**Kick-off: table-mounted laparoscope holding arm**

Hospitals want a motorised arm that holds the camera in keyhole surgery, so that no assistant stands for hours keeping the picture still. The surgeon steers the view by joystick. The scope passes through a port in the abdominal wall, and the arm must pan, tilt and zoom about that port without straining it. The hospital runs the arm itself and pays for its repairs, so wearing and electrical parts must be reachable with ordinary tools.

Targets:

- 120 arms a year, at a factory cost below €9,000 and with little money for tooling.
- Carries 1 kg, including a 10 mm scope, out to at least 800 mm from its own upright axis, and swings through at least 270°.
- Weighs 11.5 kg, because staff lift it on and off the table.
- Hangs on the table's side rail, European (25 x 10 mm) or American (28.6 x 9.5 mm). Clamp apart, what stands beside the table below the arm is at most 150 mm across.
- Works with the table tilted up to 30°.
- Survives a hand leaning on its keys with 100 N, and a 50 N sideways tug at the scope.
- A key near the scope frees the arm for guiding by hand, and it then stays where it is put. Without power it holds its place, yet two hands can push it clear with no more than 150 N.
- Runs on 24 V from an outside medical supply of 60 W.
- Whatever touches the scope comes off without tools and bears steam sterilising. The rest is draped and wiped, and must shed splashes. IEC 60601-1 applies.

Our own shop machines, welds and assembles. Suppliers nearby cast, forge, mould, print, fold sheet, cut gears, wind springs and populate circuit boards.

## Design

## Let the port steer the scope

The port already supports the scope at one point. If the arm places a second point, the scope's direction and depth follow. Three driven axes and a free gimbal are therefore enough. A driven wrist would put two more 0.4 kg motors near the far end, each adding about 0.4 x 9.81 x 0.87 = 3.4 N m at the shoulder. It could also push against the port if its sums were wrong.

A level-swinging arm on a lifting column would spare the motors the weight, but needs a tall slide beside the surgeon. I take a turning column, a shoulder and an elbow. The shoulder axis stands 26 mm ahead of the base axis; the links are 475 and 283 mm, and the gimbal hangs 195 mm from the boom. With the gimbal hanging down, it reaches at best 896 mm out and 79 mm sideways: √(896² + 79²) = 900 mm.

The boom between forearm and gimbal is set by hand in eight steps of 45°. That suits different port positions without a fourth motor.

## Holding weight without large motors

Stretched out with 1 kg, the arm's weight turns the shoulder with about 23 N m, an estimate. A 20 W gearmotor gives 20 / 262 rad/s x 70 x 0.75 = 4 N m. The 2:1 bevel gearbox doubles that to 8, but is rated for 6, and the 94:20 gear pair makes 6 x 4.7 = 28 N m of it. I rate the axis at 26. Weight plus joint friction would exceed that, so a spring carries part of the load.

The spring has 3.4 mm wire and 6.74 N/mm. With the arm level it pulls 579 N at 28.4 mm, or 16.4 N m. A tension spring would be simpler, but its hooks are where it breaks. This one is a compression spring squeezed by two flat drawbars. The elbow has a smaller one.

Friction is to hold what the springs leave; the check below shows where it doesn't yet. A phenolic ring pressed by a wave spring drags with 0.3 x 1140 N x 21.8 mm = 7.5 N m at the shoulder. The elbow has 5.3 and the base 7 N m.

| Axis | Needs with 1 kg, estimated | Continuous | Peak |
|---|---|---|---|
| Base, table tilted 30° | 24 x sin 30° + 7 = 19 N m | 20 N m | 30 N m |
| Shoulder, table level | 6.5 + 7.5 = 14 N m | 26 N m | 36 N m |
| Elbow, table level, gimbal hanging down | 4.6 + 5.3 = 9.9 N m | 10 N m | 18 N m |

## One drive kit, freed by a coupling

All three axes use a 36 mm brushless gearmotor with brake, then a spring-applied tooth coupling with a slip hub. Current opens the coupling, so the release key frees the joint from its stiff gearhead. Without current it stays shut. Overloaded, the hub is to slip before the gears suffer: at the shoulder, 7 N m x 2 x 4.7 = 66 N m, plus the drag. The bevel gearbox then sees 7 x 2 = 14 N m of its 15 N m peak, so the hub's scatter must be worked out. One kit, three equal drive boards and three equal encoder boards keep the cost and the hospital's spares down.

Each encoder reads a ring magnet on the joint itself, so slipping or hand guiding never loses the position.

## Fitting the base into a narrow cylinder

The base is 134 mm across and its ring 136. The motor hangs upright below the hollow shaft, 43 mm off its axis. A belt is quieter, but the slip torque of 40 N m on a 66 mm wheel is 1.2 kN, too much for a belt of the 8 mm width available. Hardened spur gears of 20 and 66 teeth do it.

The shaft runs in two angular contact bearings, 41 mm between centres. A leaning hand and the arm's weight make about 92 N m, or 2.2 kN on each. An 8 mm dowel in an arc slot stops the swing just beyond ±150°.

The stainless rail clamp has a hook and a rising jaw, both with 45° wedges that pull the rail against its back. They suit both rails. The hook's upright lip behind the rail lets the arm hang before the knob is turned; whether it can tip off when stretched out is to be tested.

## Links that are also gearcases

The upper arm holds the elbow motor, chain, spring and boards. Putting that drive at the elbow would save the chain, but its 0.8 kg would sit some 210 mm further out and add 0.8 x 9.81 x 0.21 = 1.6 N m. It lies low in the arm instead, and an 05B chain runs from 13 to 22 teeth.

Carbon fibre would be lighter. It needs a mould, and a bonded metal insert at every thread and bearing seat. The cost aim and 120 a year decide for 6061 aluminium milled from plate, with 2.5 mm walls in the upper arm. Lids screwed round the edge close the arm into a box that resists twisting. The column is a milled aluminium I-beam; a printed PA12 skin avoids moulds. The joint shafts and spur gears are 42CrMo4.

Two 5 mm hardened dowels carry the torque at the shoulder flange. At slip, with drag and spring, they see 90 N m / 40 mm / 19.6 mm² = 115 MPa.

## The part that goes in the steriliser

Everything from the gimbal to the scope clamp is stainless steel, mostly 316, high-temperature polymer or silicone. It clicks into the socket behind a sprung pin. A button releases the scope clamp, and a slit PPSU sleeve grips the scope. The ball lock pin is screwed in, so it can be replaced.

## Wires through the joints

A 5 mm twelve-core harness runs up the hollow base shaft and through the 12 mm bore of the shoulder shaft to the elbow's drive board. From there one 3 mm lead goes to the stop button and another through the elbow to the keys. The stop button cuts motor power, which shuts the brakes. The release key's two lines open the couplings without any controller; a live one can hold its own coupling shut, a dead one can't.

## Building and repairing it

The base frame takes its drive, pinion and drag ring, then collar and bearing head, held by four long screws. Clamp, board chassis and cover follow. Column, shoulder and arm are bolted on in turn. The elbow's drive, chain and spring then go into the arm, and shells, service lid and cover close over them.

For repairs, the base boards come out downward on one chassis. The service lid gives access to the elbow's motor, chain, spring and boards with the arm in place. A jack screw tightens the chain.

## Check against the brief

- **Reach:** met, 900 mm.
- **Swing:** met, 300°.
- **Moving about the port without strain:** not shown. The force on the port, from the scope's overhang and the gimbal's friction, must be worked out and measured.
- **Width beside the table:** met, 136 mm, apart from the clamp and the tongue that carries it.
- **Payload, 1 kg:** missed with the boom turned. The elbow has almost no continuous reserve. With the boom turned 90° or more it needs about 12.4 N m, available only as peak torque. Its chain must gear down further: the weight alone is 12.4 - 5.3 = 7.1 N m, and the drag must match it, which takes over 14.2 / 6 = 2.4:1 after the bevel gearbox. A larger wheel alone won't fit in the elbow, so the small sprocket must shrink too.
- **Mass:** missed. The estimate is 12.3 kg against 11.5; aluminium links are part of the price. Will the buyer accept this, rather than pay for carbon fibre?
- **30° tilt:** missed when the arm is freed, since with 1 kg at full reach the base then holds only to about 17°. The drives are to be tested: the base needs 19 of its 20 N m, and the springs of shoulder and elbow are matched to a level table.
- **Stays where put:** missed in some cases. With 1 kg and the boom turned, the hand must carry up to 9 N. At full reach with 1 kg, base friction holds only to about 17° of tilt; beyond what it can hold, the controller keeps that coupling shut, and on a tilted table it does the same at shoulder and elbow. A dead controller can't, so the key could let the arm swing with the scope in the patient: the coupling's switch must also need a live controller's consent. For the key to free every joint, all three drag rings must hold what the springs leave up to 30°, at the base over 12 N m, and the drives must turn against that, at the base with over 24.
- **Hand on the keys:** missed, for lack of margin. The shoulder sees about 65 + 23 = 88 N m and slips at 90; raised 30° on a tilted table, where its spring gives less, already at 66 + 7.5 + 14.5 = 88. A slip would push the scope toward the patient, so the drag must rise to about 17 N m for a tenth of margin, and the drive must then turn over 23 - 14.5 + 17 = 25.5 N m.
- **Tug at the scope:** missed on a tilted table. The gimbal plug's neck sees 131 MPa; the weld below it and the M8 thread of the boom's stem must be proved too. On a level table the base barely holds, with 50 x 0.9 = 45 N m against 47; on a tilted one it slips: 50 x 0.9 + 12 = 57 N m. Its slip hub must be set higher, but at its limit of 14 N m and with a drag of 12 the joint holds only 14 x 3.3 + 12 = 58. Drag or hub must be stronger still, and the brake must outhold the hub.
- **Holding without power:** to be tested. The joints slip at about 47, 73 and 29 N m, far above the weight that they hold.
- **Pushing clear without power:** to be tested; estimated at 60 to 135 N. The changes to drag, chain and hub raise that, at the elbow past 150 N unless its slip hub is set lower: at 5 N m, its least, the joint holds about 5 x 2 x 2.4 + 7.1 = 31 N m. The shoulder will hold 66 + 17 = 83 N m, which 150 N overcome only from 0.55 m out, so pushing clear must be worked out anew.
- **Rails and 10 mm scope:** met for fit. The jaw opens 20 mm; hooking straight on to the American rail takes 8 + 8 + 3.6 = 19.6 mm. The clamp's grip on a tilted rail, and under hand and tug, must still be worked out.
- **Supply:** 24 V met. The budget is (2.3 + 0.15) A x 24 V = 59 W, to be tested with all axes moving. The couplings draw their 0.63 A only while the release key is held. The controller must stop the motors then, since all together would take 3.08 A x 24 V = 74 W.
- **Tool-free removal:** met. The latch pin must lift 1.7 mm and travels 2.5; a button frees the clamp. Steam, splashes and IEC 60601-1 are to be tested.
- **Repairs with ordinary tools:** missed for the drag rings of shoulder and elbow and the bearings of all three joints, whose nuts need peg or hook spanners. These come with the arm; will the buyer accept that? The three motors, the chain and most boards need only common tools.
- **Cost:** not costed; suppliers' quotes for 120 a year must settle it before release. Printed covers, plate-milled links and the shared drive kit serve it.

The model that follows doesn't yet have the stronger drag rings, nor the chain, drives and slip hubs to match, nor a release circuit that needs the controller's consent. These hold up its release, and so do the proofs and quotes still open above and the buyer's two answers.

design.py (build123d, millimetres) builds the pieces and their assembly, and ends with product, the parts list, where each made piece names the folder of its shop programs. Its other words: bodies: what moves as one, the first standing still; joins: how the copies of a body hold; joints: a tree, each at 0 in the pose drawn; stops: copies that meet at the end of a range; loops: pins that close a linkage; couples: gears, screws, belts and cables; followers: pushed along until they touch; springs: their two ends; cables: drawn only; order: each copy with the way it comes from, and how far; show: about six seconds of the product at work; stands: false if it is held, hung or bolted down; mounted: what a wall, door or bench holds; carries: the load of its use; yearly: how many are made in a year; spec: the ratings, loads, sizes and flows of such a product; drives: what moves each axis; tools: tool points with their payload; unit: two parts of one bought reducer or screw. Part 1 of 4:

FILE: design.py
"""Table-mounted laparoscope holding arm: three driven axes, an indexed boom and a free gimbal."""

import functools
import math

from build123d import *


# ---------------------------------------------------------------- axes and pose
SHOULDER_X, SHOULDER_Z = 26, 538
UPPER_ARM = 475  # shoulder to elbow
FOREARM = 283  # elbow to the socket's axis
DROP = 195  # boom's axis to the gimbal's centre
KNEE = 53  # angle between boom and socket
LIFT, BEND, SWIVEL, TILT = 55, -78.5, -15, 10  # shoulder, elbow and the two gimbal axes as they stand
BASE_RANGE, LIFT_RANGE, BEND_RANGE, TILT_RANGE = (-150, 150), (0, 90), (-160.5, -10.5), (-60, 60)
OVERRUN = 1.5  # from the end of a range to its hard stop

# ---------------------------------------------------------------- fits and threads
SLIP = 0.05  # taken off a pilot or a running shaft
PRESS = 0.02  # taken off the seat of a bearing or a dowel
SNUG = 0.02  # added to the hole that slips over a dowel
SNUG_HARDENED = 0.03  # the same in a piece that is hardened after reaming
EDGE = 0.5  # lead-in
CORNER = 6.5  # inside corners of milled pockets
PITCH = {3: 0.5, 4: 0.7, 5: 0.8, 6: 1, 8: 1.25, 10: 1.5}
CLEARANCE = {3: 3.4, 4: 4.5, 5: 5.5, 8: 9}
SUNK_HEAD, SHOULDER_SCREW_HEAD = 2.24, 7  # ISO 10642 head, in diameters; height of an ISO 7379 head
MODULE, BACKLASH = 1, 0.03

# ---------------------------------------------------------------- drive units
DRIVE_SQUARE, DRIVE_BOLTS, DRIVE_PILOT = 38, 31, 20
MOTOR_SHAFT, MOTOR_FLAT = 8, 3  # diameter, and from the axis to its flat
DRIVE_SHAFT, SHORT_STUB, LONG_STUB = 10, 11.5, 22  # a coupling's shaft, into a gearbox and into the base's pinion
SHAFT_COLLAR, HUB_PROUD = 13, 0.5  # the shoulder that a pinion or sprocket seats on, and how far it stands out of its wall
KEY, KEY_TOP, KEYWAY_TOP = 3, 6.2, 6.4  # DIN 6885 key 3 x 3, and from the axis to its top and to the floor of a hub's keyway
COUPLING_LONG, MOTOR_FLANGE, MOTOR_D, GEARHEAD_LONG, MOTOR_CAP = 36, 4, 36, 42, 20
SMALL_MOTOR, LARGE_MOTOR = 43, 53  # stack lengths for 15 W and 20 W
GEARBOX, GEARBOX_THICK, GEARBOX_NECK, GEARBOX_FLANGE, GEARBOX_BOLTS = 36, 26, 28, 6, 26
BEVEL_WHEEL, BEVEL_RATIO, GEARBOX_BOSS = 32, 2, (20, 1)  # the boss round its output counts in its thickness
JOINT_SHAFT, JOINT_FLATS, JOINT_BORE, JOINT_SHOULDER, SHIM = 20, 17, 12, 23, 1  # shoulder and elbow shafts
MAGNET_D, MAGNET_BORE, MAGNET_THICK = 38, 26, 6  # in its middle plane at ENCODER_RADIUS: 230 mT radial, 50 mT tangential
NUT_D, NUT_FLANGE, NUT_SLOT = 30, 1.5, (4, 2)  # the nut that carries it; width and depth of its slots
NUT_THICK = NUT_FLANGE + MAGNET_THICK
DRAG_THICK, DRAG_BORE, DRAG_TAIL, DRAG_TAIL_WIDE, DRAG_PAD = 3, 38.3, 38, 14, 10  # the shoulder's friction ring; its eye is that far out
BASE_DRAG_THICK, ELBOW_DRAG, DRAG_SHIM = 2, (45, 40, 4), 0.5  # the elbow's ring: outside, bore and thickness
# Nested wave springs: outside, bore, strip's thickness, turns, waves, working height
BASE_WAVE, SHOULDER_WAVE, ELBOW_WAVE = (61.6, 52.3, 0.7, 3, 4, 3), (49, 40.6, 0.6, 8, 3, 6), (44.6, 38.8, 0.6, 8, 3, 6)
SPRING_REACH, SPRING_JOURNAL, SPRING_STUD = 15, (5, 3.6), 8  # a spring pin's seat to the middle of its journal; the journal; the stud
E_CLIP, CLIP_SEAT = (3.2, 7.3, 0.6, 2.7), SPRING_REACH + 2  # DIN 6799: groove, outside, thickness and mouth; from the pin's seat
BASE_DOWEL, JOINT_DOWEL, FLANGE_DOWEL = (8, 20), (5, 14), (4, 10)  # hardened, ISO 8734: the hard stops, and two in each driving flange
SEAM_GAP, SEAM_STRIP = 1, (1.5, 2.5)  # a seam between covers, and the sponge strip in it: free thickness and width

# ---------------------------------------------------------------- boards
BOARD, BOARD_HOLE = 1.6, 3.2
DRIVE_BOARD, DRIVE_BOARD_HOLES = (72, 38), (64, 30)
MAIN_BOARD, MAIN_BOARD_HOLES = (76, 56), (68, 48)
ENCODER_BOARD, ENCODER_NOSE, ENCODER_HOLES = (38, 18), 2.4, [(31, -5), (31, 5)]  # origin: the sensor
ENCODER_RADIUS, ENCODER_DIE = 22, BOARD + 0.5  # the sensor's die: from the axis, and above the board's underside
PANEL_BOARD, PANEL_HOLES, PANEL_KEYS, PANEL_LIGHTS = (58, 16), (-25, 12), (1.5, 22.5), [(x, 5.5) for x in (-18, -13, -8)]
RELEASE_PITCH, KEY_WINDOW, RELEASE_WINDOW = 7, 13, 15.5  # the release key is two switches side by side, under one window
KEY_SWITCHES = [(PANEL_KEYS[0], 0), *((PANEL_KEYS[1], side * RELEASE_PITCH / 2) for side in (1, -1))]
PLUG_HIGH, FLAT_PLUG_HIGH, FLAT_PLUG_DEEP = 8, 3, 6  # JST PH or PHD, and SH, mated
PLUGS = {"Plug 2": (2, 1), "Plug 4": (4, 1), "Plug 6": (6, 1), "Plug 8": (4, 2), "Plug 12": (12, 1), "Bus plug": (6, 2)}  # poles a row, rows
DRIVE_PLUGS = {"motor": ("Plug 12", -14.5, -15.5), "coupling": ("Plug 2", 3.5, -15.5), "bus in": ("Bus plug", 17.5, -15),
               "encoder": ("Plug 6", -26, -7.5), "panel": ("Plug 8", -11.5, -7), "bus out": ("Bus plug", 25, -7.5)}
MAIN_PLUGS = {"supply": ("Plug 4", -22, -22), "input": ("Plug 6", 21, -22), "bus": ("Bus plug", 17, 10)}
ENCODER_PLUG, PANEL_PLUG = (19, -6), (-8, 0)

# ---------------------------------------------------------------- base: heights above its lower rim
BASE_D, COLLAR_WALL, RING_D = 134, 3, 136
BASE_BORE = BASE_D - 2 * COLLAR_WALL
FRAME_Z0, DECK_UNDER, FRAME_Z1, DECK_TOP = 158, 176, 180, 182
HEAD_Z0, HEAD_SPIGOT, RING_Z0, RING_Z1 = 209, 254, 258, 268
FOOT_Z0, FOOT_SEAT, FOOT_Z1, FOOT_D, RING_EDGE = 269, 270.5, 275, 126, 3
BASE_BEARING, BASE_SEAL = (50, 65, 7), (70, 85, 8)  # 71810 and a lip seal
BASE_BEARINGS = (HEAD_Z0, 250)
BASE_TEETH, BASE_PINION_TEETH, GEAR_Z0, GEAR_Z1, GEAR_BOLTS, GEAR_SINK = 66, 20, 189, 197, 21, 4.2
BASE_CENTRES = MODULE * (BASE_TEETH + BASE_PINION_TEETH) / 2
TIE_RADIUS, FOOT_BOLTS = 58, [(x, y) for x in (-24, 24) for y in (-14, 14)]
BASE_STOP_RADIUS, BASE_STOP_TOP = 55, FOOT_Z0 + 4
TONGUE_END, TONGUE_WIDE, FRAME_POCKET = 92, 50, 92
FRAME_MID = (FRAME_Z0 + FRAME_Z1) / 2
DECK_OPENING, ENCODER_WINDOW, ENCODER_ROOF = 50, (61, 22), DECK_TOP + 0.5  # for the magnet, and for its board (end and width)
LEAD_WINDOW = ((41, 0), (41, -25), 14)  # a slot for the encoder's lead
DRAG_CUP_D, DRAG_CUP_TOP, DRAG_LUG = 65.5, GEAR_Z0 - 0.5, 12  # holds the drag ring and its spring under the gear
BASE_WAVE_SEAT, DRAG_NOTCH = GEAR_Z0 - BASE_DRAG_THICK - BASE_WAVE[-1], GEAR_Z0 - BASE_DRAG_THICK - 1
PINION_RELIEF, CORNER_RELIEF, SPIGOT_RELIEF = (25, DRAG_CUP_TOP - 2), 9, 14  # in the cup's rim; at the drive's outer corners
COVER_WALL, COVER_FLOOR, COVER_LEDGE, COVER_SPIGOT = 2.5, 18, (124, 3), (131, 2)
FRAME_UNDER, COVER_BORE, COVER_PLAY = FRAME_Z0 - COVER_SPIGOT[1], BASE_D - 4, 0.3
CHASSIS_THICK, CHASSIS_WIDE, CHASSIS_BACK, CHASSIS_TOP, CHASSIS_FOOT, CHASSIS_RADIUS = 2, 84, -20, 26, 44, 2
CHASSIS_TONGUE, GROMMET, FOOT_GROMMET = (60, 22), (16, 12, 21), (20, 14, 22)  # end and width; hole, bore and flange
STANDOFF, SHORT_STANDOFF, MAIN_BOARD_Z, BASE_BOARD_Z = 8, 6, 78, 135
BASE_ENCODER_Z = DECK_UNDER - CHASSIS_THICK + SHORT_STANDOFF
BASE_MAGNET_Z = BASE_ENCODER_Z + ENCODER_DIE - MAGNET_THICK / 2
INLETS, COVER_SCREWS = [(18, -30), (18, 30)], [(-2, 0), (36, 0)]

# ---------------------------------------------------------------- rail clamp: x from the base's axis
RAIL, RAIL_EDGE = (10, 25, 200), 0.8  # European operating table rail; the wedges also take the 28.6 x 9.5 American one
RAIL_X, CLAMP_FRONT, CLAMP_WIDE, CLAMP_CORNER = 106, 123, 50, 4.1
CLAMP_LIP, LIP_GAP, LIP_LEAD = 8, 1.2, 1  # hook and jaw reach so far behind the rail, so far off its back
RAIL_TOP, HOOK_THICK, JAW_THICK, LEDGE_THICK = 184, 12, 25, 12
JAW_TRAVEL, JAW_RESERVE = 20, 3  # opening, and closing beyond the full-size rail
JAW_TOP = RAIL_TOP - RAIL[1]
JAW_UNDER = JAW_TOP - JAW_THICK
LEDGE_TOP = JAW_UNDER - JAW_TRAVEL
LEDGE_UNDER = LEDGE_TOP - LEDGE_THICK
KNOB_X, KNOB_STUD, CLAMP_BOLT_Y, CLAMP_BOLT_SEAT = 114, 40, 15, 97.5  # the knob's rim passes 22 from the base's cover
GUIDE_Y, GUIDE_Z, GUIDE_D, GUIDE_LONG = 15, 146, 10, 16
JAW_BACK, CLAMP_BACK = RAIL_X + SLIP, RAIL_X - GUIDE_LONG + 2 * SLIP

# ---------------------------------------------------------------- column
COLUMN_WALL, STRIPE = 2.5, 8
COLUMN_ROWS = [  # z, back, front, near, far, fullness
    (275.3, -55, 55, -55, 55, 2), (310, -55, 55, -55, 55, 2), (345, -55, 55, -55, 55, 2), (380, -55, 55, -55, 55, 2),
    (410, -56, 55, -55, 55, 2),
    (437, -57, 55, -55, 55, 2.1), (460, -58, 56, -55, 55, 2.3), (482, -59, 58, -55, 56, 2.5), (503, -60, 62, -53, 59, 2.7),
    (523, -60, 66, -48, 61, 2.8),
    (542, -60, 67, -40, 61, 2.9), (559, -58, 66, -31, 60, 3), (574, -54, 61, -22, 57, 3), (586, -47, 53, -14, 52, 3),
    (595, -37, 42, -6, 45, 2.8),
    (600, -25, 29, 3, 37, 2.6), (602, -12, 16, 12, 28, 2.4)]
STEP, HUB_GAP, SHAFT_OPENING = 10, 2, 58  # the recess that the upper arm lies in
SHELL_SCREW_X, SHELL_SCREW_Z, SHELL_SEAT = 11.5, (289, 480), 51.3
CROWN_SCREW, CROWN_BOSS, CROWN_SEAT = (18, 592), (10, 12), 3  # y and z of the screw that draws the shells together; its boss
WIPER = (92, 55, 3)  # between the arm's hub and the column: outside, bore and free thickness
BEAM_DEEP, BEAM_WIDE, BEAM_FLANGE, BEAM_WEB, BEAM_FOOT, BEAM_TOP = 34, 98, 5, 6, 12, 484
BEAM_WINDOWS = [((17, BEAM_TOP), (26, 148)), ((0, FOOT_Z1), (28, 30))]  # for the spring and the harness
BEAM_BOLTS = [(x, y) for x in (-10, 10) for y in (-41, 41)]
BRACKET_GROOVE, BRACKET_BOLT_Z, COLUMN_BOARD_Z, PAD_HIGH = 1.5, (302, 385, 445, 472), 322, 4
CLIP_Y, CLIP_Z, CLIP_SCREW, CLIP_BAND, HARNESS = 37, 401, 10.5, 1.2, 5  # the P-clip that holds the harness

# Along the shoulder and elbow axes, z counts from the column's middle toward the forearm.
BRACKET_Z0, BRACKET_Z1, BOSS_Z, BOSS_R = -3, 7, -25, 23.5
SHOULDER_BEARING, SHOULDER_BEARINGS = (20, 37, 9), (BOSS_Z, -2)  # 6904
SECTOR_TEETH, SHOULDER_PINION_TEETH, SECTOR_SPAN = 94, 20, (21.5, 52.5)  # span in teeth
SECTOR_Z0, SECTOR_Z1, SECTOR_RIM = -38.5, -26, (-42, -32)  # the rim is cranked past the drive's flange
SECTOR_FACE, SECTOR_HUB_R = -30.5, SHOULDER_WAVE[0] / 2  # the face that the drag ring runs on
SHOULDER_SHIM = (50, 40)  # DIN 988, under the wave spring
SHOULDER_WAVE_SEAT = SECTOR_FACE + DRAG_THICK + SHOULDER_WAVE[-1] + DRAG_SHIM
SUPPORT_RING = (28, 2)  # under the nut, to keep the sector's steel from the magnet; DIN 988
SHOULDER_CENTRES = MODULE * (SECTOR_TEETH + SHOULDER_PINION_TEETH) / 2
SHOULDER_DRIVE_Z, SHOULDER_SENSOR, SHOULDER_TAIL, PILLAR = -12, 145, 95, 40  # angles of encoder board and drag ring; the board's pillars
SHOULDER_CRANK, SHOULDER_ANCHOR = (31, 165), (7, -231)  # radius and angle; the spring's fixed pin
SHOULDER_SPRING_Z = (SECTOR_FACE + BRACKET_Z0) / 2
FLANGE_D, FLANGE_Z0, FLANGE_BOLTS, STOP_RADIUS, SHOULDER_STOP = 54, 7.5, 20, 23, 135
SHOULDER_STOP_FLOOR = BRACKET_Z1 - 5.5

# ---------------------------------------------------------------- upper arm: x along it, y toward its back
HUB_R, ELBOW_R, BOW_R, BOW_ANGLE = 49, 42, 580, 20.7
LID_Z, SEAM_Z, ARM_Z, ARM_WALL, ARM_EDGE = 12, 20, 62, 2.5, 3
ARM_FLOOR = ARM_Z - ARM_WALL
CUP_D, CUP_BORE, CUP_FLOOR = 62, 56, 28
BACK_BOSSES, BELLY_BOSSES = (20, 70, 90, 155, 220, 300, 365, 430), (45, 90, 135, 195, 250, 320, 345, 392)  # along the arm
END_BOSSES, BOSS_INSET, LID_BOSS_R, LID_EDGE = (-90, -20, 55), 4.5, 3, 2  # angles round the elbow
LID_SEAM = 59  # beyond it the lid lifts off past the column's head
ARM_BOARD = ((116, 24), 8)  # place and angle
STOP_BUTTON, COVER_HUB_R, COVER_END_R, COVER_Z, COVER_POSTS = (178, 33), 48.5, 29, 68, [(66, -8), (165, 14)]
CHAIN_PITCH, CHAIN_LINKS, CHAIN_ROLLER, CHAIN_PIN, CHAIN_PLATE = 8, 72, 5, 2.3, 7.1  # ISO 606 05B-1
CHAIN_WIDTHS, TOOTH_WIDE, CHAIN_Z = (3, 4.8, 6.4, 8.6), 2.8, 51.7  # over rollers, inner links, outer links and pins
SPROCKET_TEETH, SMALL_TEETH, CHAIN_CENTRES, CHAIN_ANGLE = 22, 13, 217.7, 166.5
TEETH_Z0, TEETH_Z1 = CHAIN_Z - TOOTH_WIDE / 2, CHAIN_Z + TOOTH_WIDE / 2
CHAIN_WAY, CHAIN_BOSSES = 45, (300, 365, 392, 430)  # from this height on, these bosses are cut back to the wall
PLATE_Z0, PLATE_Z1, PLATE_SINK, PLATE_TRAVEL = 15, 21, 2.5, 4
ELBOW_DRIVE_Z = PLATE_Z1 + GEARBOX_THICK / 2
PLATE_SLOTS, PLATE_DOWEL, PLATE_HEEL, POST_D = [(26, -6), (4, -30), (19, -34.5)], (-10, -26), -21, 10  # from the small sprocket
ELBOW_BEARING, ELBOW_BEARINGS = (20, 32, 7), (45, 66)  # 6804
HOUSING_D, HOUSING_FLANGE, HOUSING_FLANGE_D, HOUSING_BOLTS, ELBOW_PAD_X, ELBOW_PAD_Z = 38, 5, 60, 26, 412, 57
SPROCKET_Z0, SPROCKET_SEAT, SPROCKET_WEB, SPROCKET_FLANGE = 38, 39, 44, 45.5
ELBOW_CRANK, ELBOW_ANCHOR_RADIUS, ELBOW_SENSOR = (27, 105), 172, 174  # the encoder board's angle
ELBOW_SPRING_Z, ELBOW_DRAG_Z = SPROCKET_Z0 - SPRING_REACH, ELBOW_PAD_Z - DRAG_SHIM - ELBOW_WAVE[-1] - ELBOW_DRAG[2]
SPROCKET_CUP, ELBOW_SHIM = (47.2, ELBOW_DRAG[0] + 0.2, ELBOW_PAD_Z - 0.7), (44.6, 38.2)  # the cup's outside, bore and top
FLUTES, FLUTE_RADIUS, FLUTE_D, FLUTE_TOP = 6, 19.4, 4.1, 52  # in the housing, for the drag ring's lugs
LEAD_CLIP_X, LEAD_CLIP_Z, LEAD_CLIP = 440, 28.3, (10, 1, 3)  # holds the panel's lead off the drawbar: foot, its thickness, bore
ELBOW_SENSOR_Z = SPROCKET_SEAT - NUT_FLANGE - MAGNET_THICK / 2 + ENCODER_DIE
ELBOW_STOP, ELBOW_STOP_RADIUS, ELBOW_STOP_FACE, ELBOW_STOP_FLOOR = 90, 25.5, ARM_Z + HOUSING_FLANGE + 0.5, 73.5

# ---------------------------------------------------------------- forearm and boom
FORE_HUB_R, FORE_DEEP, FORE_TAPER, FORE_TIP, FORE_EDGE = 35, 38, 142, 230, 4
FORE_Z0, FORE_WALL_Z0, FORE_WALL_Z1, FORE_Z1, FORE_FLOOR, FORE_COVER_Z = 64, 74.5, 80, 94, 69, 99
FORE_MID = (FORE_Z0 + FORE_Z1) / 2
FORE_COVER, FORE_POSTS, FORE_BOLTS, FORE_BORE = (31, 123, 15), (62, 105), 16, 18  # hub radius, length, end radius
PANEL_X, PANEL_SIZE, PANEL_FLOOR, PANEL_HIGH, PANEL_BOARD_Z, MEMBRANE = 175, (62, 20), 11.5, 9, 2.2, 0.2
GUARD_THICK, GUARD_LIGHTS = 2.5, (15, 4.5)  # the keys lie so deep in their guard; its window for the lights
BUSH_D, BUSH_SEAT, BUSH_LONG, BUSH_PROUD = 22, 22, 42, 0.5
TIP_SCREW_X, TIP_PLAIN, BUSH_SCREW_X = 220, 21.5, 213  # two screws that pass through the bush's groove, and one from behind that clocks it
LINER, LINER_LIP = (12, 10, 8), 2  # polymer bush: outside, bore and length
INDEX_STEPS, INDEX_RADIUS, INDEX_DEEP, INDEX_TRAVEL, STEM_D, STEM_LONG, STEM_SINK = 8, 8, 5, 5, 10, 70, 8
STEM_HEAD, STEM_MAGNET = STEM_SINK - STEM_LONG, (12, 6, 2)  # the panel board reads the boom's setting from this ring
BOOM_FLAT = (3, 29, 0.8)  # from, to and depth
BOOM_D, BOOM_X = 21, FORE_TIP + BUSH_PROUD
STEM_SENSOR = (BOOM_X + STEM_HEAD - SHOULDER_SCREW_HEAD - STEM_MAGNET[2] / 2 - PANEL_X, -5)  # under the panel board, over that ring

# ---------------------------------------------------------------- universal joint: z along the socket, from the boom's axis
SOCKET_D, SOCKET_Z0, SOCKET_Z1, SOCKET_BORE, SOCKET_ROOF, LATCH_Z = 22, -27, 23, 14, 12, -12
SOCKET_DRILL, SOCKET_REAMED = 13.6, SOCKET_ROOF - 1  # reamed so far once the boom is welded on
PLUG_D, PLUG_TOP, SMALL_LINER, PLUG_GROOVE, LATCH_PIN = 10, 5, (10, 8, 8), 10.4, 4
BAR_TOP, BAR_WIDE, BAR_THICK, BAR_OFFSET, BAR_CRANK, BAR_RADIUS = -51, 20, 5, 34, 20, 10
PIVOT_D, PIVOT_BUSH, PIVOT_LAND, PROBE_D, PROBE_DROP = 8, 6.5, 2, 4, 10
PIVOT_THREAD, PIVOT_HEAD = (10, 1), (13, 3, 11)  # the ball lock pin's M10 x 1; its head's diameter, height and flats
BUFFER, BUFFER_RISE, EAR_THICK, EAR_BACK = (9, 6, 6.5), 15, 5, 1.5  # the tilt's stop, behind the bar
SCOPE_D, CLAMP_D, CLAMP_FLATS, SLEEVE_THREAD = 10, 24, 20, 16  # 10 mm laparoscope

STANDING, HANGING = (Align.CENTER, Align.CENTER, Align.MIN), (Align.CENTER, Align.CENTER, Align.MAX)
FLIP = Rot(180, 0, 0)


# ================================================================ features
def polar(radius, angle, centre=(0, 0)):
    return centre[0] + radius * math.cos(math.radians(angle)), centre[1] + radius * math.sin(math.radians(angle))


def grid(wide, high):
    return [(x * wide / 2, y * high / 2) for x in (-1, 1) for y in (-1, 1)]


def circle_of(radius, count=4, start=45):
    return [polar(radius, start + 360 * k / count) for k in range(count)]


def at(points, z, turn=Location()):
    """Places at height z, facing up, or turned."""
    return [Pos(x, y, z) * turn for x, y in points]


def facing(origin, z_dir, x_dir=None):
    return (Plane(origin, x_dir, z_dir) if x_dir else Plane(origin, z_dir=z_dir)).location


def post(d, z0, z1, mode=Mode.ADD):
    with Locations((0, 0, z0)):
        Cylinder(d / 2, z1 - z0, align=STANDING, mode=mode)


def hole(d, depth):
    Cylinder(d / 2, depth, align=HANGING, mode=Mode.SUBTRACT)


def seat(d, depth):
    """A bore with its lead-in."""
    hole(d, depth)
    Cone(d / 2, d / 2 + EDGE, EDGE, align=HANGING, mode=Mode.SUBTRACT)


def tapped(d, depth):
    """A blind thread, and its core hole three pitches deeper."""
    hole(d, depth)
    hole(round(d - PITCH[d], 1), depth + 3 * PITCH[d])


def reamed(d, depth):
    """A blind seat for a dowel, drilled a little deeper than it is reamed."""
    hole(d, depth)
    hole(round(d - 0.2, 1), depth + 1)


def sunk(d, depth):
    hole(CLEARANCE[d], depth)
    Cone(d / 2, SUNK_HEAD * d / 2, (SUNK_HEAD - 1) * d / 2, align=HANGING, mode=Mode.SUBTRACT)


def turned_points(outside, inside=(), edge=EDGE):
    """The half section of a turned piece as (r, z), with its edges broken. Steps are (d, from, to), or (d, from, to, d at the end) for a cone."""
    side = lambda steps: [p for s in steps for p in ((s[0] / 2, s[1]), (s[3 if len(s) > 3 else 0] / 2, s[2]))]
    ring = [Vector(p) for p in side(outside) + side(inside or [(0, outside[0][1], outside[-1][2])])[::-1]]
    ring = [p for p, q in zip(ring, ring[1:] + ring[:1]) if (p - q).length > 1e-6]
    points = []
    for before, corner, after in zip(ring[-1:] + ring[:-1], ring, ring[1:] + ring[:1]):
        come, go = corner - before, after - corner
        size = min(edge, come.length / 2.5, go.length / 2.5)
        square = corner.X > 0 and come.normalized().cross(go.normalized()).Z > 0.99
        points += [corner - come.normalized() * size, corner + go.normalized() * size] if square else [corner]
    return [(p.X, p.Y) for p in points]


def turned(outside, inside=(), edge=EDGE):
    with BuildSketch(Plane.XZ) as half:
        Polygon(*turned_points(outside, inside, edge), align=None)
    return half.sketch


def round_off(d, top, radius):
    """Rounds the upper outer edge of a turned piece."""
    with BuildSketch(Plane.XZ) as corner:
        with Locations((d / 2 - radius, top - radius)):
            Rectangle(2 * radius, 2 * radius, align=(Align.MIN, Align.MIN))
            Circle(radius, mode=Mode.SUBTRACT)
    revolve(corner.sketch, Axis.Z, mode=Mode.SUBTRACT)


def gear_outline(teeth):
    """Involute teeth, 20 degrees, one of them on +x."""
    pitch = MODULE * teeth / 2
    base, tip, root = pitch * math.cos(math.radians(20)), pitch + MODULE, pitch - 1.25 * MODULE
    involute = lambda r: math.tan(a := math.acos(min(base / r, 1))) - a
    half = lambda r: math.degrees((math.pi * MODULE / 2 - BACKLASH) / (2 * pitch) + involute(pitch) - involute(r))
    flank = (max(base, root), (max(base, root) + pitch + tip) / 3, tip)
    step = 360 / teeth
    with BuildLine() as tooth:
        for side in (-1, 1):
            ThreePointArc(*(polar(r, side * half(r)) for r in flank))
            if base > root:
                Line(polar(root, side * half(root)), polar(base, side * half(base)))
        Line(polar(tip, -half(tip)), polar(tip, half(tip)))
        Line(polar(root, half(root)), polar(root, step - half(root)))
    with BuildSketch() as outline:
        add(Face(Wire([edge.rotate(Axis.Z, k * step) for k in range(teeth) for edge in tooth.edges()])))
    return outline.sketch


def flatted(d, flat, both=False):
    """A shaft's section with one flat toward +x, or two."""
    with BuildSketch() as section:
        Circle(d / 2)
        with Locations((0 if both else flat - d, 0)):
            Rectangle(2 * flat if both else 2 * d, 2 * d, mode=Mode.INTERSECT)
    return section.sketch


def keyed_bore(play=0):
    """Fits a drive's shaft and its key, which lies toward +x."""
    with BuildSketch() as bore:
        Circle((DRIVE_SHAFT + play) / 2)
        Rectangle(KEYWAY_TOP, KEY + play, align=(Align.MIN, Align.CENTER))
    return bore.sketch


def hub_bore():
    """Fits the two flats of the shoulder and elbow shafts."""
    with BuildSketch() as bore:
        add(flatted(JOINT_SHAFT + SLIP, (JOINT_FLATS + SLIP) / 2, both=True))
        fillet(bore.vertices(), 2.1)
    return bore.sketch


def on(z, sketch):
    return Plane.XY.offset(z) * sketch


def rim(part, end):
    """The outer edges of a part's lowest (0) or highest (-1) face."""
    return part.faces().filter_by(Plane.XY).sort_by(Axis.Z)[end].outer_wire().edges()


def meeting(a, ra, b, rb, side):
    """The point ra from a and rb from b, left (1) or right (-1) of the line from a to b."""
    span = math.dist(a, b)
    return polar(ra, bearing_of(a, b) + side * math.degrees(math.acos((ra**2 + span**2 - rb**2) / (2 * ra * span))), a)


def bearing_of(a, b):
    return math.degrees(math.atan2(b[1] - a[1], b[0] - a[0]))


def toward(a, b, distance):
    return polar(distance, bearing_of(a, b), a)


# ================================================================ base
BEARING_HEAD = dict(
    outside=[(76, HEAD_Z0, HEAD_SPIGOT), (BASE_BORE - SLIP, HEAD_SPIGOT, RING_Z0), (RING_D, RING_Z0, RING_Z1)],
    inside=[(BASE_BEARING[1] - PRESS, HEAD_Z0, HEAD_Z0 + BASE_BEARING[2]), (61, HEAD_Z0 + BASE_BEARING[2], BASE_BEARINGS[1]),
            (BASE_BEARING[1] - PRESS, BASE_BEARINGS[1], 257),
            (73, 257, RING_Z1 - BASE_SEAL[2]), (BASE_SEAL[1], RING_Z1 - BASE_SEAL[2], RING_Z1)])
COLLAR = dict(outside=[(BASE_D, FRAME_Z1, RING_Z0)], inside=[(BASE_BORE, FRAME_Z1, RING_Z0)])
BASE_SHAFT = dict(outside=[(BASE_BEARING[0], GEAR_Z1, 257), (54, 257, 259), (BASE_SEAL[0] - SLIP, 259, FOOT_SEAT)],
                  inside=[(34, GEAR_Z1, FOOT_SEAT)])
BASE_GEAR = dict(outside=[(MAGNET_BORE - SLIP, BASE_MAGNET_Z, BASE_MAGNET_Z + MAGNET_THICK), (NUT_D, BASE_MAGNET_Z + MAGNET_THICK, GEAR_Z0),
                          (MODULE * (BASE_TEETH + 2), GEAR_Z0, GEAR_Z1), (34 - SLIP, GEAR_Z1, GEAR_Z1 + 2)],
                 inside=[(20, BASE_MAGNET_Z, GEAR_Z1 + 2)], edge=0.3)
PINION_HUB, PINION_HUB_D, BASE_PINION_FACE, SHOULDER_PINION_FACE = 6, 16, 9, 11


def stop_slot(radius, start, end, pin, wide, overrun=OVERRUN):
    """The arc in which a stop pin runs from start to end."""
    beyond = overrun - math.degrees((wide - pin) / 2 / radius)
    with BuildSketch() as slot:
        SlotArc(Edge.make_circle(radius, start_angle=start - beyond, end_angle=end + beyond), wide)
    return slot.sketch


def make_bearing_head():
    with BuildPart() as head:
        revolve(turned(**BEARING_HEAD), Axis.Z)
        round_off(RING_D, RING_Z1, RING_EDGE)
        with Locations((BASE_STOP_RADIUS, 0, RING_Z1)):
            hole(BASE_DOWEL[0] - PRESS, RING_Z1 - HEAD_SPIGOT)
        with Locations(at(circle_of(TIE_RADIUS), HEAD_SPIGOT, FLIP)):
            tapped(5, 8.5)
    return head.part


def make_collar():
    with BuildPart() as collar:
        revolve(turned(**COLLAR), Axis.Z)
    return collar.part


def make_base_shaft():
    """Its lower end is threaded M50 x 1.5 for the locknut."""
    with BuildPart() as shaft:
        revolve(turned(**BASE_SHAFT), Axis.Z)
        with Locations(at(FOOT_BOLTS, FOOT_SEAT)):
            tapped(5, 7)
        with Locations(at(circle_of(GEAR_BOLTS), GEAR_Z1, FLIP)):
            tapped(4, 8)
        with Locations(at(circle_of(GEAR_BOLTS, 2, 0), GEAR_Z1, FLIP)):
            reamed(FLANGE_DOWEL[0] - PRESS, FLANGE_DOWEL[1] / 2 + 0.5)
    return shaft.part


def make_base_gear():
    with BuildPart() as gear:
        revolve(turned(**BASE_GEAR), Axis.Z)
        extrude(on(GEAR_Z0 - 10, gear_outline(BASE_TEETH)), 30, mode=Mode.INTERSECT)
        with Locations(at(circle_of(GEAR_BOLTS), GEAR_Z0, FLIP)):
            hole(8, GEAR_SINK)
            hole(CLEARANCE[4], GEAR_Z1 - GEAR_Z0)
        with Locations(at(circle_of(GEAR_BOLTS, 2, 90), GEAR_Z1)):
            hole(FLANGE_DOWEL[0] + SNUG_HARDENED, GEAR_Z1 - GEAR_Z0)
    return gear.part


def pinion_blank(teeth, face):
    long = PINION_HUB + face
    return dict(outside=[(PINION_HUB_D, 0, PINION_HUB), (MODULE * (teeth + 2), PINION_HUB, long)], inside=[(DRIVE_SHAFT, 0, long)],
                edge=0.3)


def pinion(teeth, face):
    with BuildPart() as part:
        revolve(turned(**pinion_blank(teeth, face)), Axis.Z)
        extrude(gear_outline(teeth), PINION_HUB + face, mode=Mode.INTERSECT)
        extrude(keyed_bore(), PINION_HUB + face, mode=Mode.SUBTRACT)
        with Locations(facing((0, -PINION_HUB_D / 2, PINION_HUB / 2), (0, -1, 0))):
            hole(3, PINION_HUB_D / 2)  # a set screw keeps it from sliding
    return part.part


def make_base_pinion():
    return pinion(BASE_PINION_TEETH, BASE_PINION_FACE)


def base_frame_outline():
    with BuildSketch() as outline:
        Circle(BASE_D / 2)
        Rectangle(TONGUE_WIDE, TONGUE_END, align=(Align.CENTER, Align.MIN))
        fillet([v for v in outline.vertices() if abs(math.hypot(v.X, v.Y) - BASE_D / 2) < 0.01 and abs(v.Y) > 1], CORNER)
    return outline.sketch


def encoder_window():
    with BuildSketch() as window:
        RectangleRounded(*ENCODER_WINDOW, CORNER, align=(Align.MIN, Align.CENTER))
    return window.sketch


DRIVE_CORNERS = [(-BASE_CENTRES - DRIVE_BOLTS / 2, side * DRIVE_BOLTS / 2) for side in (-1, 1)]


def make_base_frame():
    """Carries drive 1 and the chassis; the rail clamp sits on its +y tongue."""
    with BuildPart() as frame:
        extrude(on(FRAME_Z0, base_frame_outline()), FRAME_Z1 - FRAME_Z0)
        post(BASE_BORE - SLIP, FRAME_Z1, DECK_TOP)
        post(COVER_SPIGOT[0] - COVER_PLAY, FRAME_UNDER, FRAME_Z0)
        chamfer(rim(frame, -1) + rim(frame, 0), EDGE)
        post(DRAG_CUP_D, DECK_TOP, DRAG_CUP_TOP)
        post(BASE_WAVE[0] + 0.4, BASE_WAVE_SEAT, DRAG_CUP_TOP, Mode.SUBTRACT)
        with Locations((0, 0, DRAG_NOTCH)):
            Box(DRAG_LUG, BASE_D, DRAG_CUP_TOP - DRAG_NOTCH, align=STANDING, mode=Mode.SUBTRACT)  # notches for the ring's lugs
        with BuildSketch(Plane.XY.offset(FRAME_UNDER)) as pocket:
            Circle(BASE_BORE / 2)
            Rectangle(BASE_D, FRAME_POCKET, mode=Mode.INTERSECT)
            fillet([v for v in pocket.vertices() if abs(v.Y) > 1], CORNER)
        extrude(amount=DECK_UNDER - FRAME_UNDER, mode=Mode.SUBTRACT)
        deck, drive = DECK_TOP - DECK_UNDER, -BASE_CENTRES
        with Locations(DRIVE_CORNERS):
            post(CORNER_RELIEF, FRAME_UNDER, DECK_UNDER, Mode.SUBTRACT)
            post(SPIGOT_RELIEF, FRAME_UNDER, FRAME_Z0, Mode.SUBTRACT)
        with Locations((drive, 0)):
            post(*PINION_RELIEF, DRAG_CUP_TOP, Mode.SUBTRACT)
        post(DECK_OPENING, DECK_UNDER, DRAG_CUP_TOP, Mode.SUBTRACT)
        extrude(on(DECK_UNDER, encoder_window()), ENCODER_ROOF - DECK_UNDER, mode=Mode.SUBTRACT)
        with BuildSketch(Plane.XY.offset(DECK_TOP)):
            start, end, wide = LEAD_WINDOW
            SlotCenterPoint((Vector(start) + Vector(end)) / 2, end, wide)
        extrude(amount=-deck, mode=Mode.SUBTRACT)
        for d, points in ((CLEARANCE[5], circle_of(TIE_RADIUS)), (4, INLETS)):
            with Locations(at(points, DECK_TOP)):
                hole(d, deck)
        with Locations(at([(drive + x, y) for x, y in grid(DRIVE_BOLTS, DRIVE_BOLTS)], DECK_UNDER, FLIP)):
            tapped(3, deck)
        with Locations(at([(drive, 0)], DECK_UNDER, FLIP)):
            seat(DRIVE_PILOT, deck)
        with Locations([facing((x, TONGUE_END, FRAME_MID), (0, 1, 0)) for x in (-CLAMP_BOLT_Y, CLAMP_BOLT_Y)]):
            tapped(8, 17)
    return frame.part


def make_base_drag_ring():
    """Pressed up against the gear, it drags with 7 N m (0.3 x 820 N x 28.4 mm), and holds the freed column on a tilted table."""
    with BuildPart() as ring:
        with BuildSketch() as outline:
            Circle(BASE_WAVE[0] / 2)
            Rectangle(DRAG_LUG - SLIP, DRAG_CUP_D + 3)
            Circle(BASE_WAVE[1] / 2 - 0.15, mode=Mode.SUBTRACT)
            with GridLocations(DRAG_LUG + 3, BASE_WAVE[0] - 1, 2, 2):
                Circle(1.6, mode=Mode.SUBTRACT)  # reliefs for the cutter
        extrude(amount=BASE_DRAG_THICK)
    return ring.part


BASE_COVER = dict(outside=[(BASE_D, 0, FRAME_Z0)],
                  inside=[(COVER_BORE, 0, COVER_FLOOR), (COVER_LEDGE[0], COVER_FLOOR, COVER_FLOOR + COVER_LEDGE[1]),
                          (COVER_BORE, COVER_FLOOR + COVER_LEDGE[1], FRAME_UNDER - 0.2),
                          (COVER_SPIGOT[0], FRAME_UNDER - 0.2, FRAME_Z0)], edge=0.4)
FLOOR_D, FLOOR_HOLES = COVER_BORE - 0.6, [*((23, p) for p in INLETS), *((CLEARANCE[4], p) for p in COVER_SCREWS)]


def make_base_cover():
    """Closes the base below the frame; its rim shields the two sockets."""
    with BuildPart() as cover:
        revolve(turned(**BASE_COVER), Axis.Z)
    return cover.part


def make_base_floor():
    """Screwed to the chassis, it lifts the cover by its ledge against the base frame."""
    with BuildPart() as floor:
        post(FLOOR_D, 0, CHASSIS_THICK)
        for d, point in FLOOR_HOLES:
            with Locations(at([point], CHASSIS_THICK)):
                hole(d, CHASSIS_THICK)
    return floor.part


CHASSIS_STANDOFFS = [(y, middle + z) for middle, holes in ((MAIN_BOARD_Z, MAIN_BOARD_HOLES), (BASE_BOARD_Z, DRIVE_BOARD_HOLES))
                     for y, z in grid(*holes)]
ENCODER_STANDOFFS = [(ENCODER_RADIUS + x, y) for x, y in ENCODER_HOLES]
CHASSIS_TOP_HOLES = [(GROMMET[0], (0, 0)), *((CLEARANCE[4], p) for p in INLETS), *((4.2, p) for p in ENCODER_STANDOFFS)]
CHASSIS_FOOT_HOLES = [*((16.2, p) for p in INLETS), *((5.4, p) for p in COVER_SCREWS)]  # M12 sockets and clinch nuts


def bent_strip(points, thick, radius):
    """The section of a strip whose middle runs through points, with bends of that inner radius."""
    with BuildSketch() as section:
        with BuildLine() as middle:
            FilletPolyline(*points, radius=radius + thick / 2)
        trace(middle.line, thick)
    return section.sketch.clean()


def make_board_chassis():
    """It comes out downward with all three boards of the base; its tongue holds the encoder board up to the magnet."""
    half = CHASSIS_THICK / 2
    middle = [(CHASSIS_TOP, DECK_UNDER - half), (CHASSIS_BACK + half, DECK_UNDER - half), (CHASSIS_BACK + half, COVER_FLOOR + half),
              (CHASSIS_FOOT, COVER_FLOOR + half)]
    with BuildPart() as chassis:
        extrude(Plane.XZ * bent_strip(middle, CHASSIS_THICK, CHASSIS_RADIUS), CHASSIS_WIDE / 2, both=True)
        with Locations((0, 0, DECK_UNDER)):
            Box(*CHASSIS_TONGUE, CHASSIS_THICK, align=(Align.MIN, Align.CENTER, Align.MAX))
        for z, holes in ((DECK_UNDER, CHASSIS_TOP_HOLES), (COVER_FLOOR + CHASSIS_THICK, CHASSIS_FOOT_HOLES)):
            for d, point in holes:
                with Locations(at([point], z)):
                    hole(d, CHASSIS_THICK)
        with Locations([facing((CHASSIS_BACK, y, z), (-1, 0, 0)) for y, z in CHASSIS_STANDOFFS]):
            hole(4.2, CHASSIS_THICK)
    return chassis.part


# ================================================================ rail clamp
WEDGE_X = RAIL_X + RAIL[0] - RAIL_EDGE  # where the 45 degree wedges cross the rail's top and underside
LIP_X = RAIL_X + RAIL[0] + LIP_GAP
GUIDES = [facing((JAW_BACK, y, GUIDE_Z), (-1, 0, 0)) for y in (-GUIDE_Y, GUIDE_Y)]


def make_clamp_body():
    """It hangs on the rail by its hook's upright lip before the knob is turned. Hook and jaw are wedges, which pull the rail against its back."""
    top, tongue, lip = RAIL_TOP + HOOK_THICK, (FRAME_Z0 - SLIP, FRAME_Z1 + SLIP), RAIL_TOP - CLAMP_LIP
    with BuildPart() as body:
        with BuildSketch(Plane.XZ) as side:
            root = (LIP_X, RAIL_TOP + WEDGE_X - LIP_X)
            Polygon((CLAMP_BACK, LEDGE_UNDER), (CLAMP_FRONT, LEDGE_UNDER), (CLAMP_FRONT, LEDGE_TOP), (RAIL_X, LEDGE_TOP),
                    (RAIL_X, RAIL_TOP + WEDGE_X - RAIL_X), root, (LIP_X, lip + LIP_LEAD), (LIP_X + LIP_LEAD, lip), (CLAMP_FRONT, lip),
                    (CLAMP_FRONT, top), (CLAMP_BACK, top), align=None)
            fillet(side.vertices().filter_by(lambda v: abs(v.X - RAIL_X) < 0.01) + side.vertices().group_by(Axis.Y)[-1]
                   + side.vertices().sort_by_distance(root)[:1], CLAMP_CORNER)
        extrude(amount=CLAMP_WIDE / 2, both=True)
        with Locations((TONGUE_END, 0, FRAME_MID)):
            Box(TONGUE_END - CLAMP_BACK, CLAMP_WIDE, tongue[1] - tongue[0], align=(Align.MAX, Align.CENTER, Align.CENTER), mode=Mode.SUBTRACT)
        with Locations([facing((RAIL_X, y, FRAME_MID), (1, 0, 0)) for y in (-CLAMP_BOLT_Y, CLAMP_BOLT_Y)]):
            hole(14, RAIL_X - CLAMP_BOLT_SEAT)
            hole(CLEARANCE[8], RAIL_X - TONGUE_END)
        with BuildSketch(Plane.YZ.offset(CLAMP_BACK)):
            with Locations([(y, GUIDE_Z + (JAW_RESERVE - JAW_TRAVEL) / 2) for y in (-GUIDE_Y, GUIDE_Y)]):
                SlotCenterToCenter(JAW_RESERVE + JAW_TRAVEL + 1, GUIDE_D + 0.2, rotation=90)
        extrude(amount=RAIL_X - CLAMP_BACK, mode=Mode.SUBTRACT)
        with Locations((KNOB_X, 0, LEDGE_TOP)):
            hole(10, LEDGE_THICK)
    return body.part


def make_clamp_jaw():
    """Two shoulder screws in the body's slots hold it against the wedge's thrust; its weight opens it.
    Its lip stays behind the rail for five turns of the knob, so the loosened clamp slides along the rail and can't be lifted off."""
    back, floor, lip = JAW_BACK, JAW_TOP - JAW_RESERVE - 1, JAW_TOP + CLAMP_LIP
    wedge = [(LIP_X, JAW_TOP + LIP_X - WEDGE_X), (WEDGE_X - JAW_TOP + floor, floor)]
    with BuildPart() as jaw:
        with BuildSketch(Plane.XZ) as side:
            Polygon((back, JAW_UNDER + CLAMP_CORNER), (back + CLAMP_CORNER, JAW_UNDER), (CLAMP_FRONT, JAW_UNDER), (CLAMP_FRONT, lip),
                    (LIP_X + LIP_LEAD, lip), (LIP_X, lip - LIP_LEAD), *wedge, (back, floor), align=None)
            fillet([side.vertices().sort_by_distance(end)[0] for end in wedge], CLAMP_CORNER)
        extrude(amount=CLAMP_WIDE / 2, both=True)
        with Locations(GUIDES):
            hole(8, CLAMP_FRONT - back)
    return jaw.part


# ================================================================ column
COLUMN_FOOT = dict(outside=[(FOOT_D, FOOT_Z0, FOOT_Z1)], inside=[(BASE_SEAL[0], FOOT_Z0, FOOT_SEAT), (FOOT_GROMMET[0], FOOT_SEAT, FOOT_Z1)])
SHOULDER_NUT_SEAT = SECTOR_Z0 - SUPPORT_RING[1]
SHOULDER_SHAFT = dict(outside=[(JOINT_SHAFT, SHOULDER_NUT_SEAT - NUT_THICK, BRACKET_Z1), (JOINT_SHOULDER, BRACKET_Z1, FLANGE_Z0),
                               (FLANGE_D, FLANGE_Z0, SEAM_Z), (JOINT_SHAFT - SLIP, SEAM_Z, SEAM_Z + 3)],
                      inside=[(JOINT_BORE, SHOULDER_NUT_SEAT - NUT_THICK, SEAM_Z + 3)])
SECTOR = dict(outside=[(MODULE * (SECTOR_TEETH + 2), *SECTOR_RIM), (79, SECTOR_RIM[1], SECTOR_FACE), (DRAG_BORE - 0.3, SECTOR_FACE, SECTOR_Z1)],
              inside=[(76, SECTOR_RIM[0], SECTOR_Z0), (16, SECTOR_Z0, SECTOR_Z1)], edge=0.3)
SPRING_PIN = dict(outside=[(6, -SPRING_STUD, -2), (4.6, -2, 0), (10.5, 0, 3), (8.8, 3, CLIP_SEAT - SPRING_JOURNAL[1]),
                           (SPRING_JOURNAL[0] - SLIP, CLIP_SEAT - SPRING_JOURNAL[1], CLIP_SEAT),
                           (E_CLIP[0], CLIP_SEAT, CLIP_SEAT + E_CLIP[2] + SLIP),
                           (SPRING_JOURNAL[0] - SLIP, CLIP_SEAT + E_CLIP[2] + SLIP, CLIP_SEAT + 2)], edge=0.1)
MAGNET_NUT = dict(outside=[(MAGNET_BORE - SLIP, -NUT_THICK, -NUT_FLANGE), (NUT_D, -NUT_FLANGE, 0)], inside=[(JOINT_SHAFT, -NUT_THICK, 0)],
                  edge=0.3)
SPRING_PIN_FLATS = 9
BRACKET_Y, BRACKET_BACK = -(BRACKET_Z0 + BRACKET_Z1) / 2, BEAM_WEB / 2 - BRACKET_GROOVE - SHOULDER_X
GEARBOX_SEAT, GEARBOX_TAPS = SHOULDER_DRIVE_Z + GEARBOX_THICK / 2, grid(GEARBOX_BOLTS, GEARBOX_BOLTS)
BEAM_PADS = [(y, COLUMN_BOARD_Z + z) for y, z in grid(*DRIVE_BOARD_HOLES)]
SHELL_SCREWS = [(side * SHELL_SCREW_X, near, z) for side in (1, -1) for near in (-1, 1) for z in SHELL_SCREW_Z]


def sensor_screws(angle, axis=(0, 0)):
    """Where an encoder board's screws stand, if it points that way from the axis."""
    return [polar(y, angle + 90, polar(ENCODER_RADIUS + x, angle, axis)) for x, y in ENCODER_HOLES]


def make_column_foot():
    with BuildPart() as foot:
        revolve(turned(**COLUMN_FOOT), Axis.Z)
        round_off(FOOT_D, FOOT_Z1, RING_EDGE)
        slot = stop_slot(BASE_STOP_RADIUS, *(end - 90 for end in BASE_RANGE), BASE_DOWEL[0], BASE_DOWEL[0] + 1)
        extrude(on(FOOT_Z0, slot), BASE_STOP_TOP - FOOT_Z0, dir=(0, 0, 1), mode=Mode.SUBTRACT)
        with Locations(at(FOOT_BOLTS, FOOT_Z1)):
            hole(CLEARANCE[5], FOOT_Z1 - FOOT_Z0)
        with Locations(at(BEAM_BOLTS, FOOT_Z0, FLIP)):
            sunk(5, FOOT_Z1 - FOOT_Z0)
    return foot.part

def make_column_frame():
    """An I-beam; a rib on each flange shows between the shells as the black stripe."""
    room, floor = BEAM_WIDE - 2 * BEAM_FLANGE, FOOT_Z1 + BEAM_FOOT
    with BuildPart() as frame:
        with Locations((0, 0, FOOT_Z1)):
            Box(STRIPE, 2 * COLUMN_ROWS[0][4], BEAM_TOP - FOOT_Z1, align=STANDING)
            Box(BEAM_DEEP, BEAM_WIDE, BEAM_TOP - FOOT_Z1, align=STANDING)
        for side in (-1, 1):
            with BuildSketch(Plane.YZ.offset(side * BEAM_WEB / 2)):
                with Locations((0, floor)):
                    RectangleRounded(room, 2 * (BEAM_TOP - floor), CORNER, align=(Align.CENTER, Align.MIN))
            extrude(amount=side * BEAM_DEEP, mode=Mode.SUBTRACT)
        with BuildSketch(Plane.YZ.offset(-BEAM_WEB / 2)):
            with Locations(BEAM_PADS):
                Circle(4)
        extrude(amount=-PAD_HIGH)
        with BuildSketch(Plane.YZ.offset(BEAM_WEB / 2)):  # locates the shoulder bracket
            with Locations((BRACKET_Y, floor)):
                RectangleRounded(BRACKET_Z1 - BRACKET_Z0 + 2 * SLIP, 2 * (BEAM_TOP - floor), 3.1, align=(Align.CENTER, Align.MIN))
        extrude(amount=-BRACKET_GROOVE, mode=Mode.SUBTRACT)
        with BuildSketch(Plane.YZ):
            for middle, size in BEAM_WINDOWS:
                with Locations(middle):
                    RectangleRounded(*size, CORNER)
        extrude(amount=BEAM_DEEP, both=True, mode=Mode.SUBTRACT)
        with Locations([facing((-BEAM_WEB / 2 - PAD_HIGH, y, z), (-1, 0, 0)) for y, z in BEAM_PADS]):
            hole(3, BEAM_WEB + PAD_HIGH)
        with Locations([facing((-BEAM_WEB / 2, BRACKET_Y, z), (-1, 0, 0)) for z in BRACKET_BOLT_Z]):
            sunk(5, BEAM_WEB)
        with Locations(facing((-BEAM_WEB / 2, CLIP_Y - CLIP_SCREW, CLIP_Z), (-1, 0, 0))):
            hole(4, BEAM_WEB)
        with Locations([facing((x, near * BEAM_WIDE / 2, z), (0, near, 0)) for x, near, z in SHELL_SCREWS]):
            hole(3, 8)
        with Locations(at(BEAM_BOLTS, FOOT_Z1, FLIP)):
            tapped(5, 8)
    return frame.part


def bracket_outline():
    back, foot, nose = BRACKET_BACK, FOOT_Z1 + BEAM_FOOT + 3.5 - SHOULDER_Z, -SHOULDER_CENTRES - GEARBOX / 2
    side = GEARBOX / 2 + 1
    with BuildSketch() as outline:
        Polygon((back, foot), (16, foot), (16, -60), (25, -25), (25, 25), (5, 44), (-42, 42), (-58, side), (nose, side), (nose, -side),
                (-36, -side), (back, -33), align=None)
        fillet([v for v in outline.vertices() if v.Y > -61 and v.X > nose + 1], CORNER)
    return outline.sketch


def gearbox_seat():
    with BuildSketch() as step:
        with Locations((GEARBOX / 2 + SLIP - SHOULDER_CENTRES, GEARBOX / 2 + 2)):
            RectangleRounded(GEARBOX + 8, GEARBOX + 10, 3.1, align=(Align.MAX, Align.MAX))
    return step.sketch


def wave_groove():
    """Round the end of the bearings' boss, for the wave spring and its shim."""
    with BuildSketch() as groove:
        Circle(SHOULDER_SHIM[0] / 2 + 0.3)
        Circle(SHOULDER_SHIM[1] / 2 - SLIP, mode=Mode.SUBTRACT)
    return groove.sketch


def make_shoulder_bracket():
    """Holds the shoulder's bearings and its bevel gearbox at their centre distance."""
    bore, wide = SHOULDER_BEARING[1], SHOULDER_BEARING[2]
    with BuildPart() as bracket:
        extrude(on(BRACKET_Z0, bracket_outline()), BRACKET_Z1 - BRACKET_Z0)
        extrude(Rot(0, 0, SHOULDER_TAIL) * on(BOSS_Z, drag_tail(BOSS_R, DRAG_PAD)), BRACKET_Z0 - BOSS_Z)
        extrude(on(BOSS_Z, wave_groove()), SHOULDER_WAVE_SEAT - BOSS_Z, mode=Mode.SUBTRACT)
        extrude(on(GEARBOX_SEAT, gearbox_seat()), BRACKET_Z0 - GEARBOX_SEAT, mode=Mode.SUBTRACT)
        post(bore - 5, BOSS_Z, BRACKET_Z1, Mode.SUBTRACT)
        with Locations((0, 0, BRACKET_Z1), Pos(0, 0, BOSS_Z) * FLIP):
            seat(bore - PRESS, wide)
        slot = stop_slot(STOP_RADIUS, *(SHOULDER_STOP + end for end in LIFT_RANGE), JOINT_DOWEL[0], JOINT_DOWEL[0] + 0.6)
        extrude(on(BRACKET_Z1, slot), SHOULDER_STOP_FLOOR - BRACKET_Z1, mode=Mode.SUBTRACT)
        with Locations(at([(x - SHOULDER_CENTRES, y) for x, y in GEARBOX_TAPS], BRACKET_Z1)):
            sunk(4, BRACKET_Z1 - GEARBOX_SEAT)
        with Locations(at([SHOULDER_ANCHOR], BRACKET_Z1)):
            hole(6, BRACKET_Z1 - BRACKET_Z0)
        with Locations([facing((BRACKET_BACK, z - SHOULDER_Z, -BRACKET_Y), (-1, 0, 0)) for z in BRACKET_BOLT_Z]):
            tapped(5, 13)
        with Locations(at(sensor_screws(SHOULDER_SENSOR), BRACKET_Z1)):
            hole(3, BRACKET_Z1 - BRACKET_Z0)
        with Locations(at([polar(DRAG_TAIL, SHOULDER_TAIL)], BOSS_Z, FLIP)):
            reamed(JOINT_DOWEL[0] - PRESS, JOINT_DOWEL[1] - 4)
    return bracket.part


def shaft_flats(z0, z1):
    with Locations([(side * (JOINT_FLATS + JOINT_SHAFT) / 2, 0, z0) for side in (-1, 1)]):
        Box(JOINT_SHAFT, JOINT_SHAFT, z1 - z0, align=STANDING, mode=Mode.SUBTRACT)


SHOULDER_DOWELS = circle_of(FLANGE_BOLTS, 2)


def make_shoulder_shaft():
    """Its far end is threaded M20 x 1 for the magnet nut."""
    with BuildPart() as shaft:
        revolve(turned(**SHOULDER_SHAFT), Axis.Z)
        shaft_flats(SHOULDER_SHAFT["outside"][0][1], SECTOR_Z1 + SHIM / 2)
        for d, points in ((5, circle_of(FLANGE_BOLTS, start=0)),
                          (JOINT_DOWEL[0] - PRESS, [polar(STOP_RADIUS, SHOULDER_STOP), *SHOULDER_DOWELS])):
            with Locations(at(points, SEAM_Z)):
                hole(d, SEAM_Z - FLANGE_Z0)
    return shaft.part


def sector_outline():
    """What is left of the hobbed wheel: the toothed arc, and flanks that run out on the hub."""
    root, hub = MODULE * (SECTOR_TEETH / 2 - 1.25), SECTOR_HUB_R
    first, last = (360 * k / SECTOR_TEETH for k in SECTOR_SPAN)
    lean = math.degrees(math.acos(hub / root))
    with BuildSketch() as outline:
        with BuildLine():
            flank = Polyline(polar(hub, first - lean), polar(root, first), polar(root + 5, first))
            arc = RadiusArc(flank @ 1, polar(root + 5, last), -root - 5)
            other = Polyline(arc @ 1, polar(root, last), polar(hub, last + lean))
            RadiusArc(other @ 1, flank @ 0, -hub)
        make_face()
    return outline.sketch


def make_sector_gear():
    thick = SECTOR_Z1 - SECTOR_RIM[0]
    with BuildPart() as sector:
        revolve(turned(**SECTOR), Axis.Z)
        extrude(on(SECTOR_RIM[0], gear_outline(SECTOR_TEETH)), thick, mode=Mode.INTERSECT)
        extrude(on(SECTOR_RIM[0], sector_outline()), thick, dir=(0, 0, 1), mode=Mode.INTERSECT)
        extrude(on(SECTOR_RIM[0], hub_bore()), thick, mode=Mode.SUBTRACT)
        with Locations(at([polar(*SHOULDER_CRANK)], SECTOR_FACE)):
            hole(6, SECTOR_FACE - SECTOR_Z0)
    return sector.part


def make_shoulder_pinion():
    return pinion(SHOULDER_PINION_TEETH, SHOULDER_PINION_FACE)


def make_spring_pin():
    d, z0, z1 = SPRING_PIN["outside"][2]
    with BuildPart() as pin:
        revolve(turned(**SPRING_PIN), Axis.Z)
        with Locations((-SPRING_PIN_FLATS, 0, z0), (SPRING_PIN_FLATS, 0, z0)):
            Box(SPRING_PIN_FLATS, d, z1 - z0, align=STANDING, mode=Mode.SUBTRACT)
    return pin.part


def make_magnet_nut():
    """Clamps a joint's bearings and hub. A peg spanner takes its slots from the end, with or without the magnet."""
    wide, deep = NUT_SLOT
    with BuildPart() as nut:
        revolve(turned(**MAGNET_NUT), Axis.Z)
        with Locations([Pos(0, 0, -NUT_THICK) * Rot(0, 0, turn) for turn in (0, 90)]):
            Box(wide, NUT_D, deep, align=STANDING, mode=Mode.SUBTRACT)
    return nut.part


def drag_tail(radius, wide):
    """A disc with the drag ring's tail toward +x."""
    with BuildSketch() as outline:
        Circle(radius)
        SlotCenterPoint((DRAG_TAIL / 2, 0), (DRAG_TAIL, 0), wide)
        fillet(outline.vertices().filter_by(lambda v: abs(math.hypot(v.X, v.Y) - radius) < 0.01 and abs(v.Y) > 1), CORNER)
    return outline.sketch


def make_drag_ring():
    """Drags on the sector with 7.5 N m (0.3 x 1140 N x 21.8 mm); the balancer leaves 6.5 at most, with 0 to 1 kg in any pose."""
    with BuildPart() as ring:
        extrude(drag_tail(SECTOR_HUB_R, DRAG_TAIL_WIDE), DRAG_THICK)
        for d, x in ((DRAG_BORE, 0), (JOINT_DOWEL[0] + SLIP, DRAG_TAIL)):
            with Locations((x, 0, DRAG_THICK)):
                hole(d, DRAG_THICK)
    return ring.part
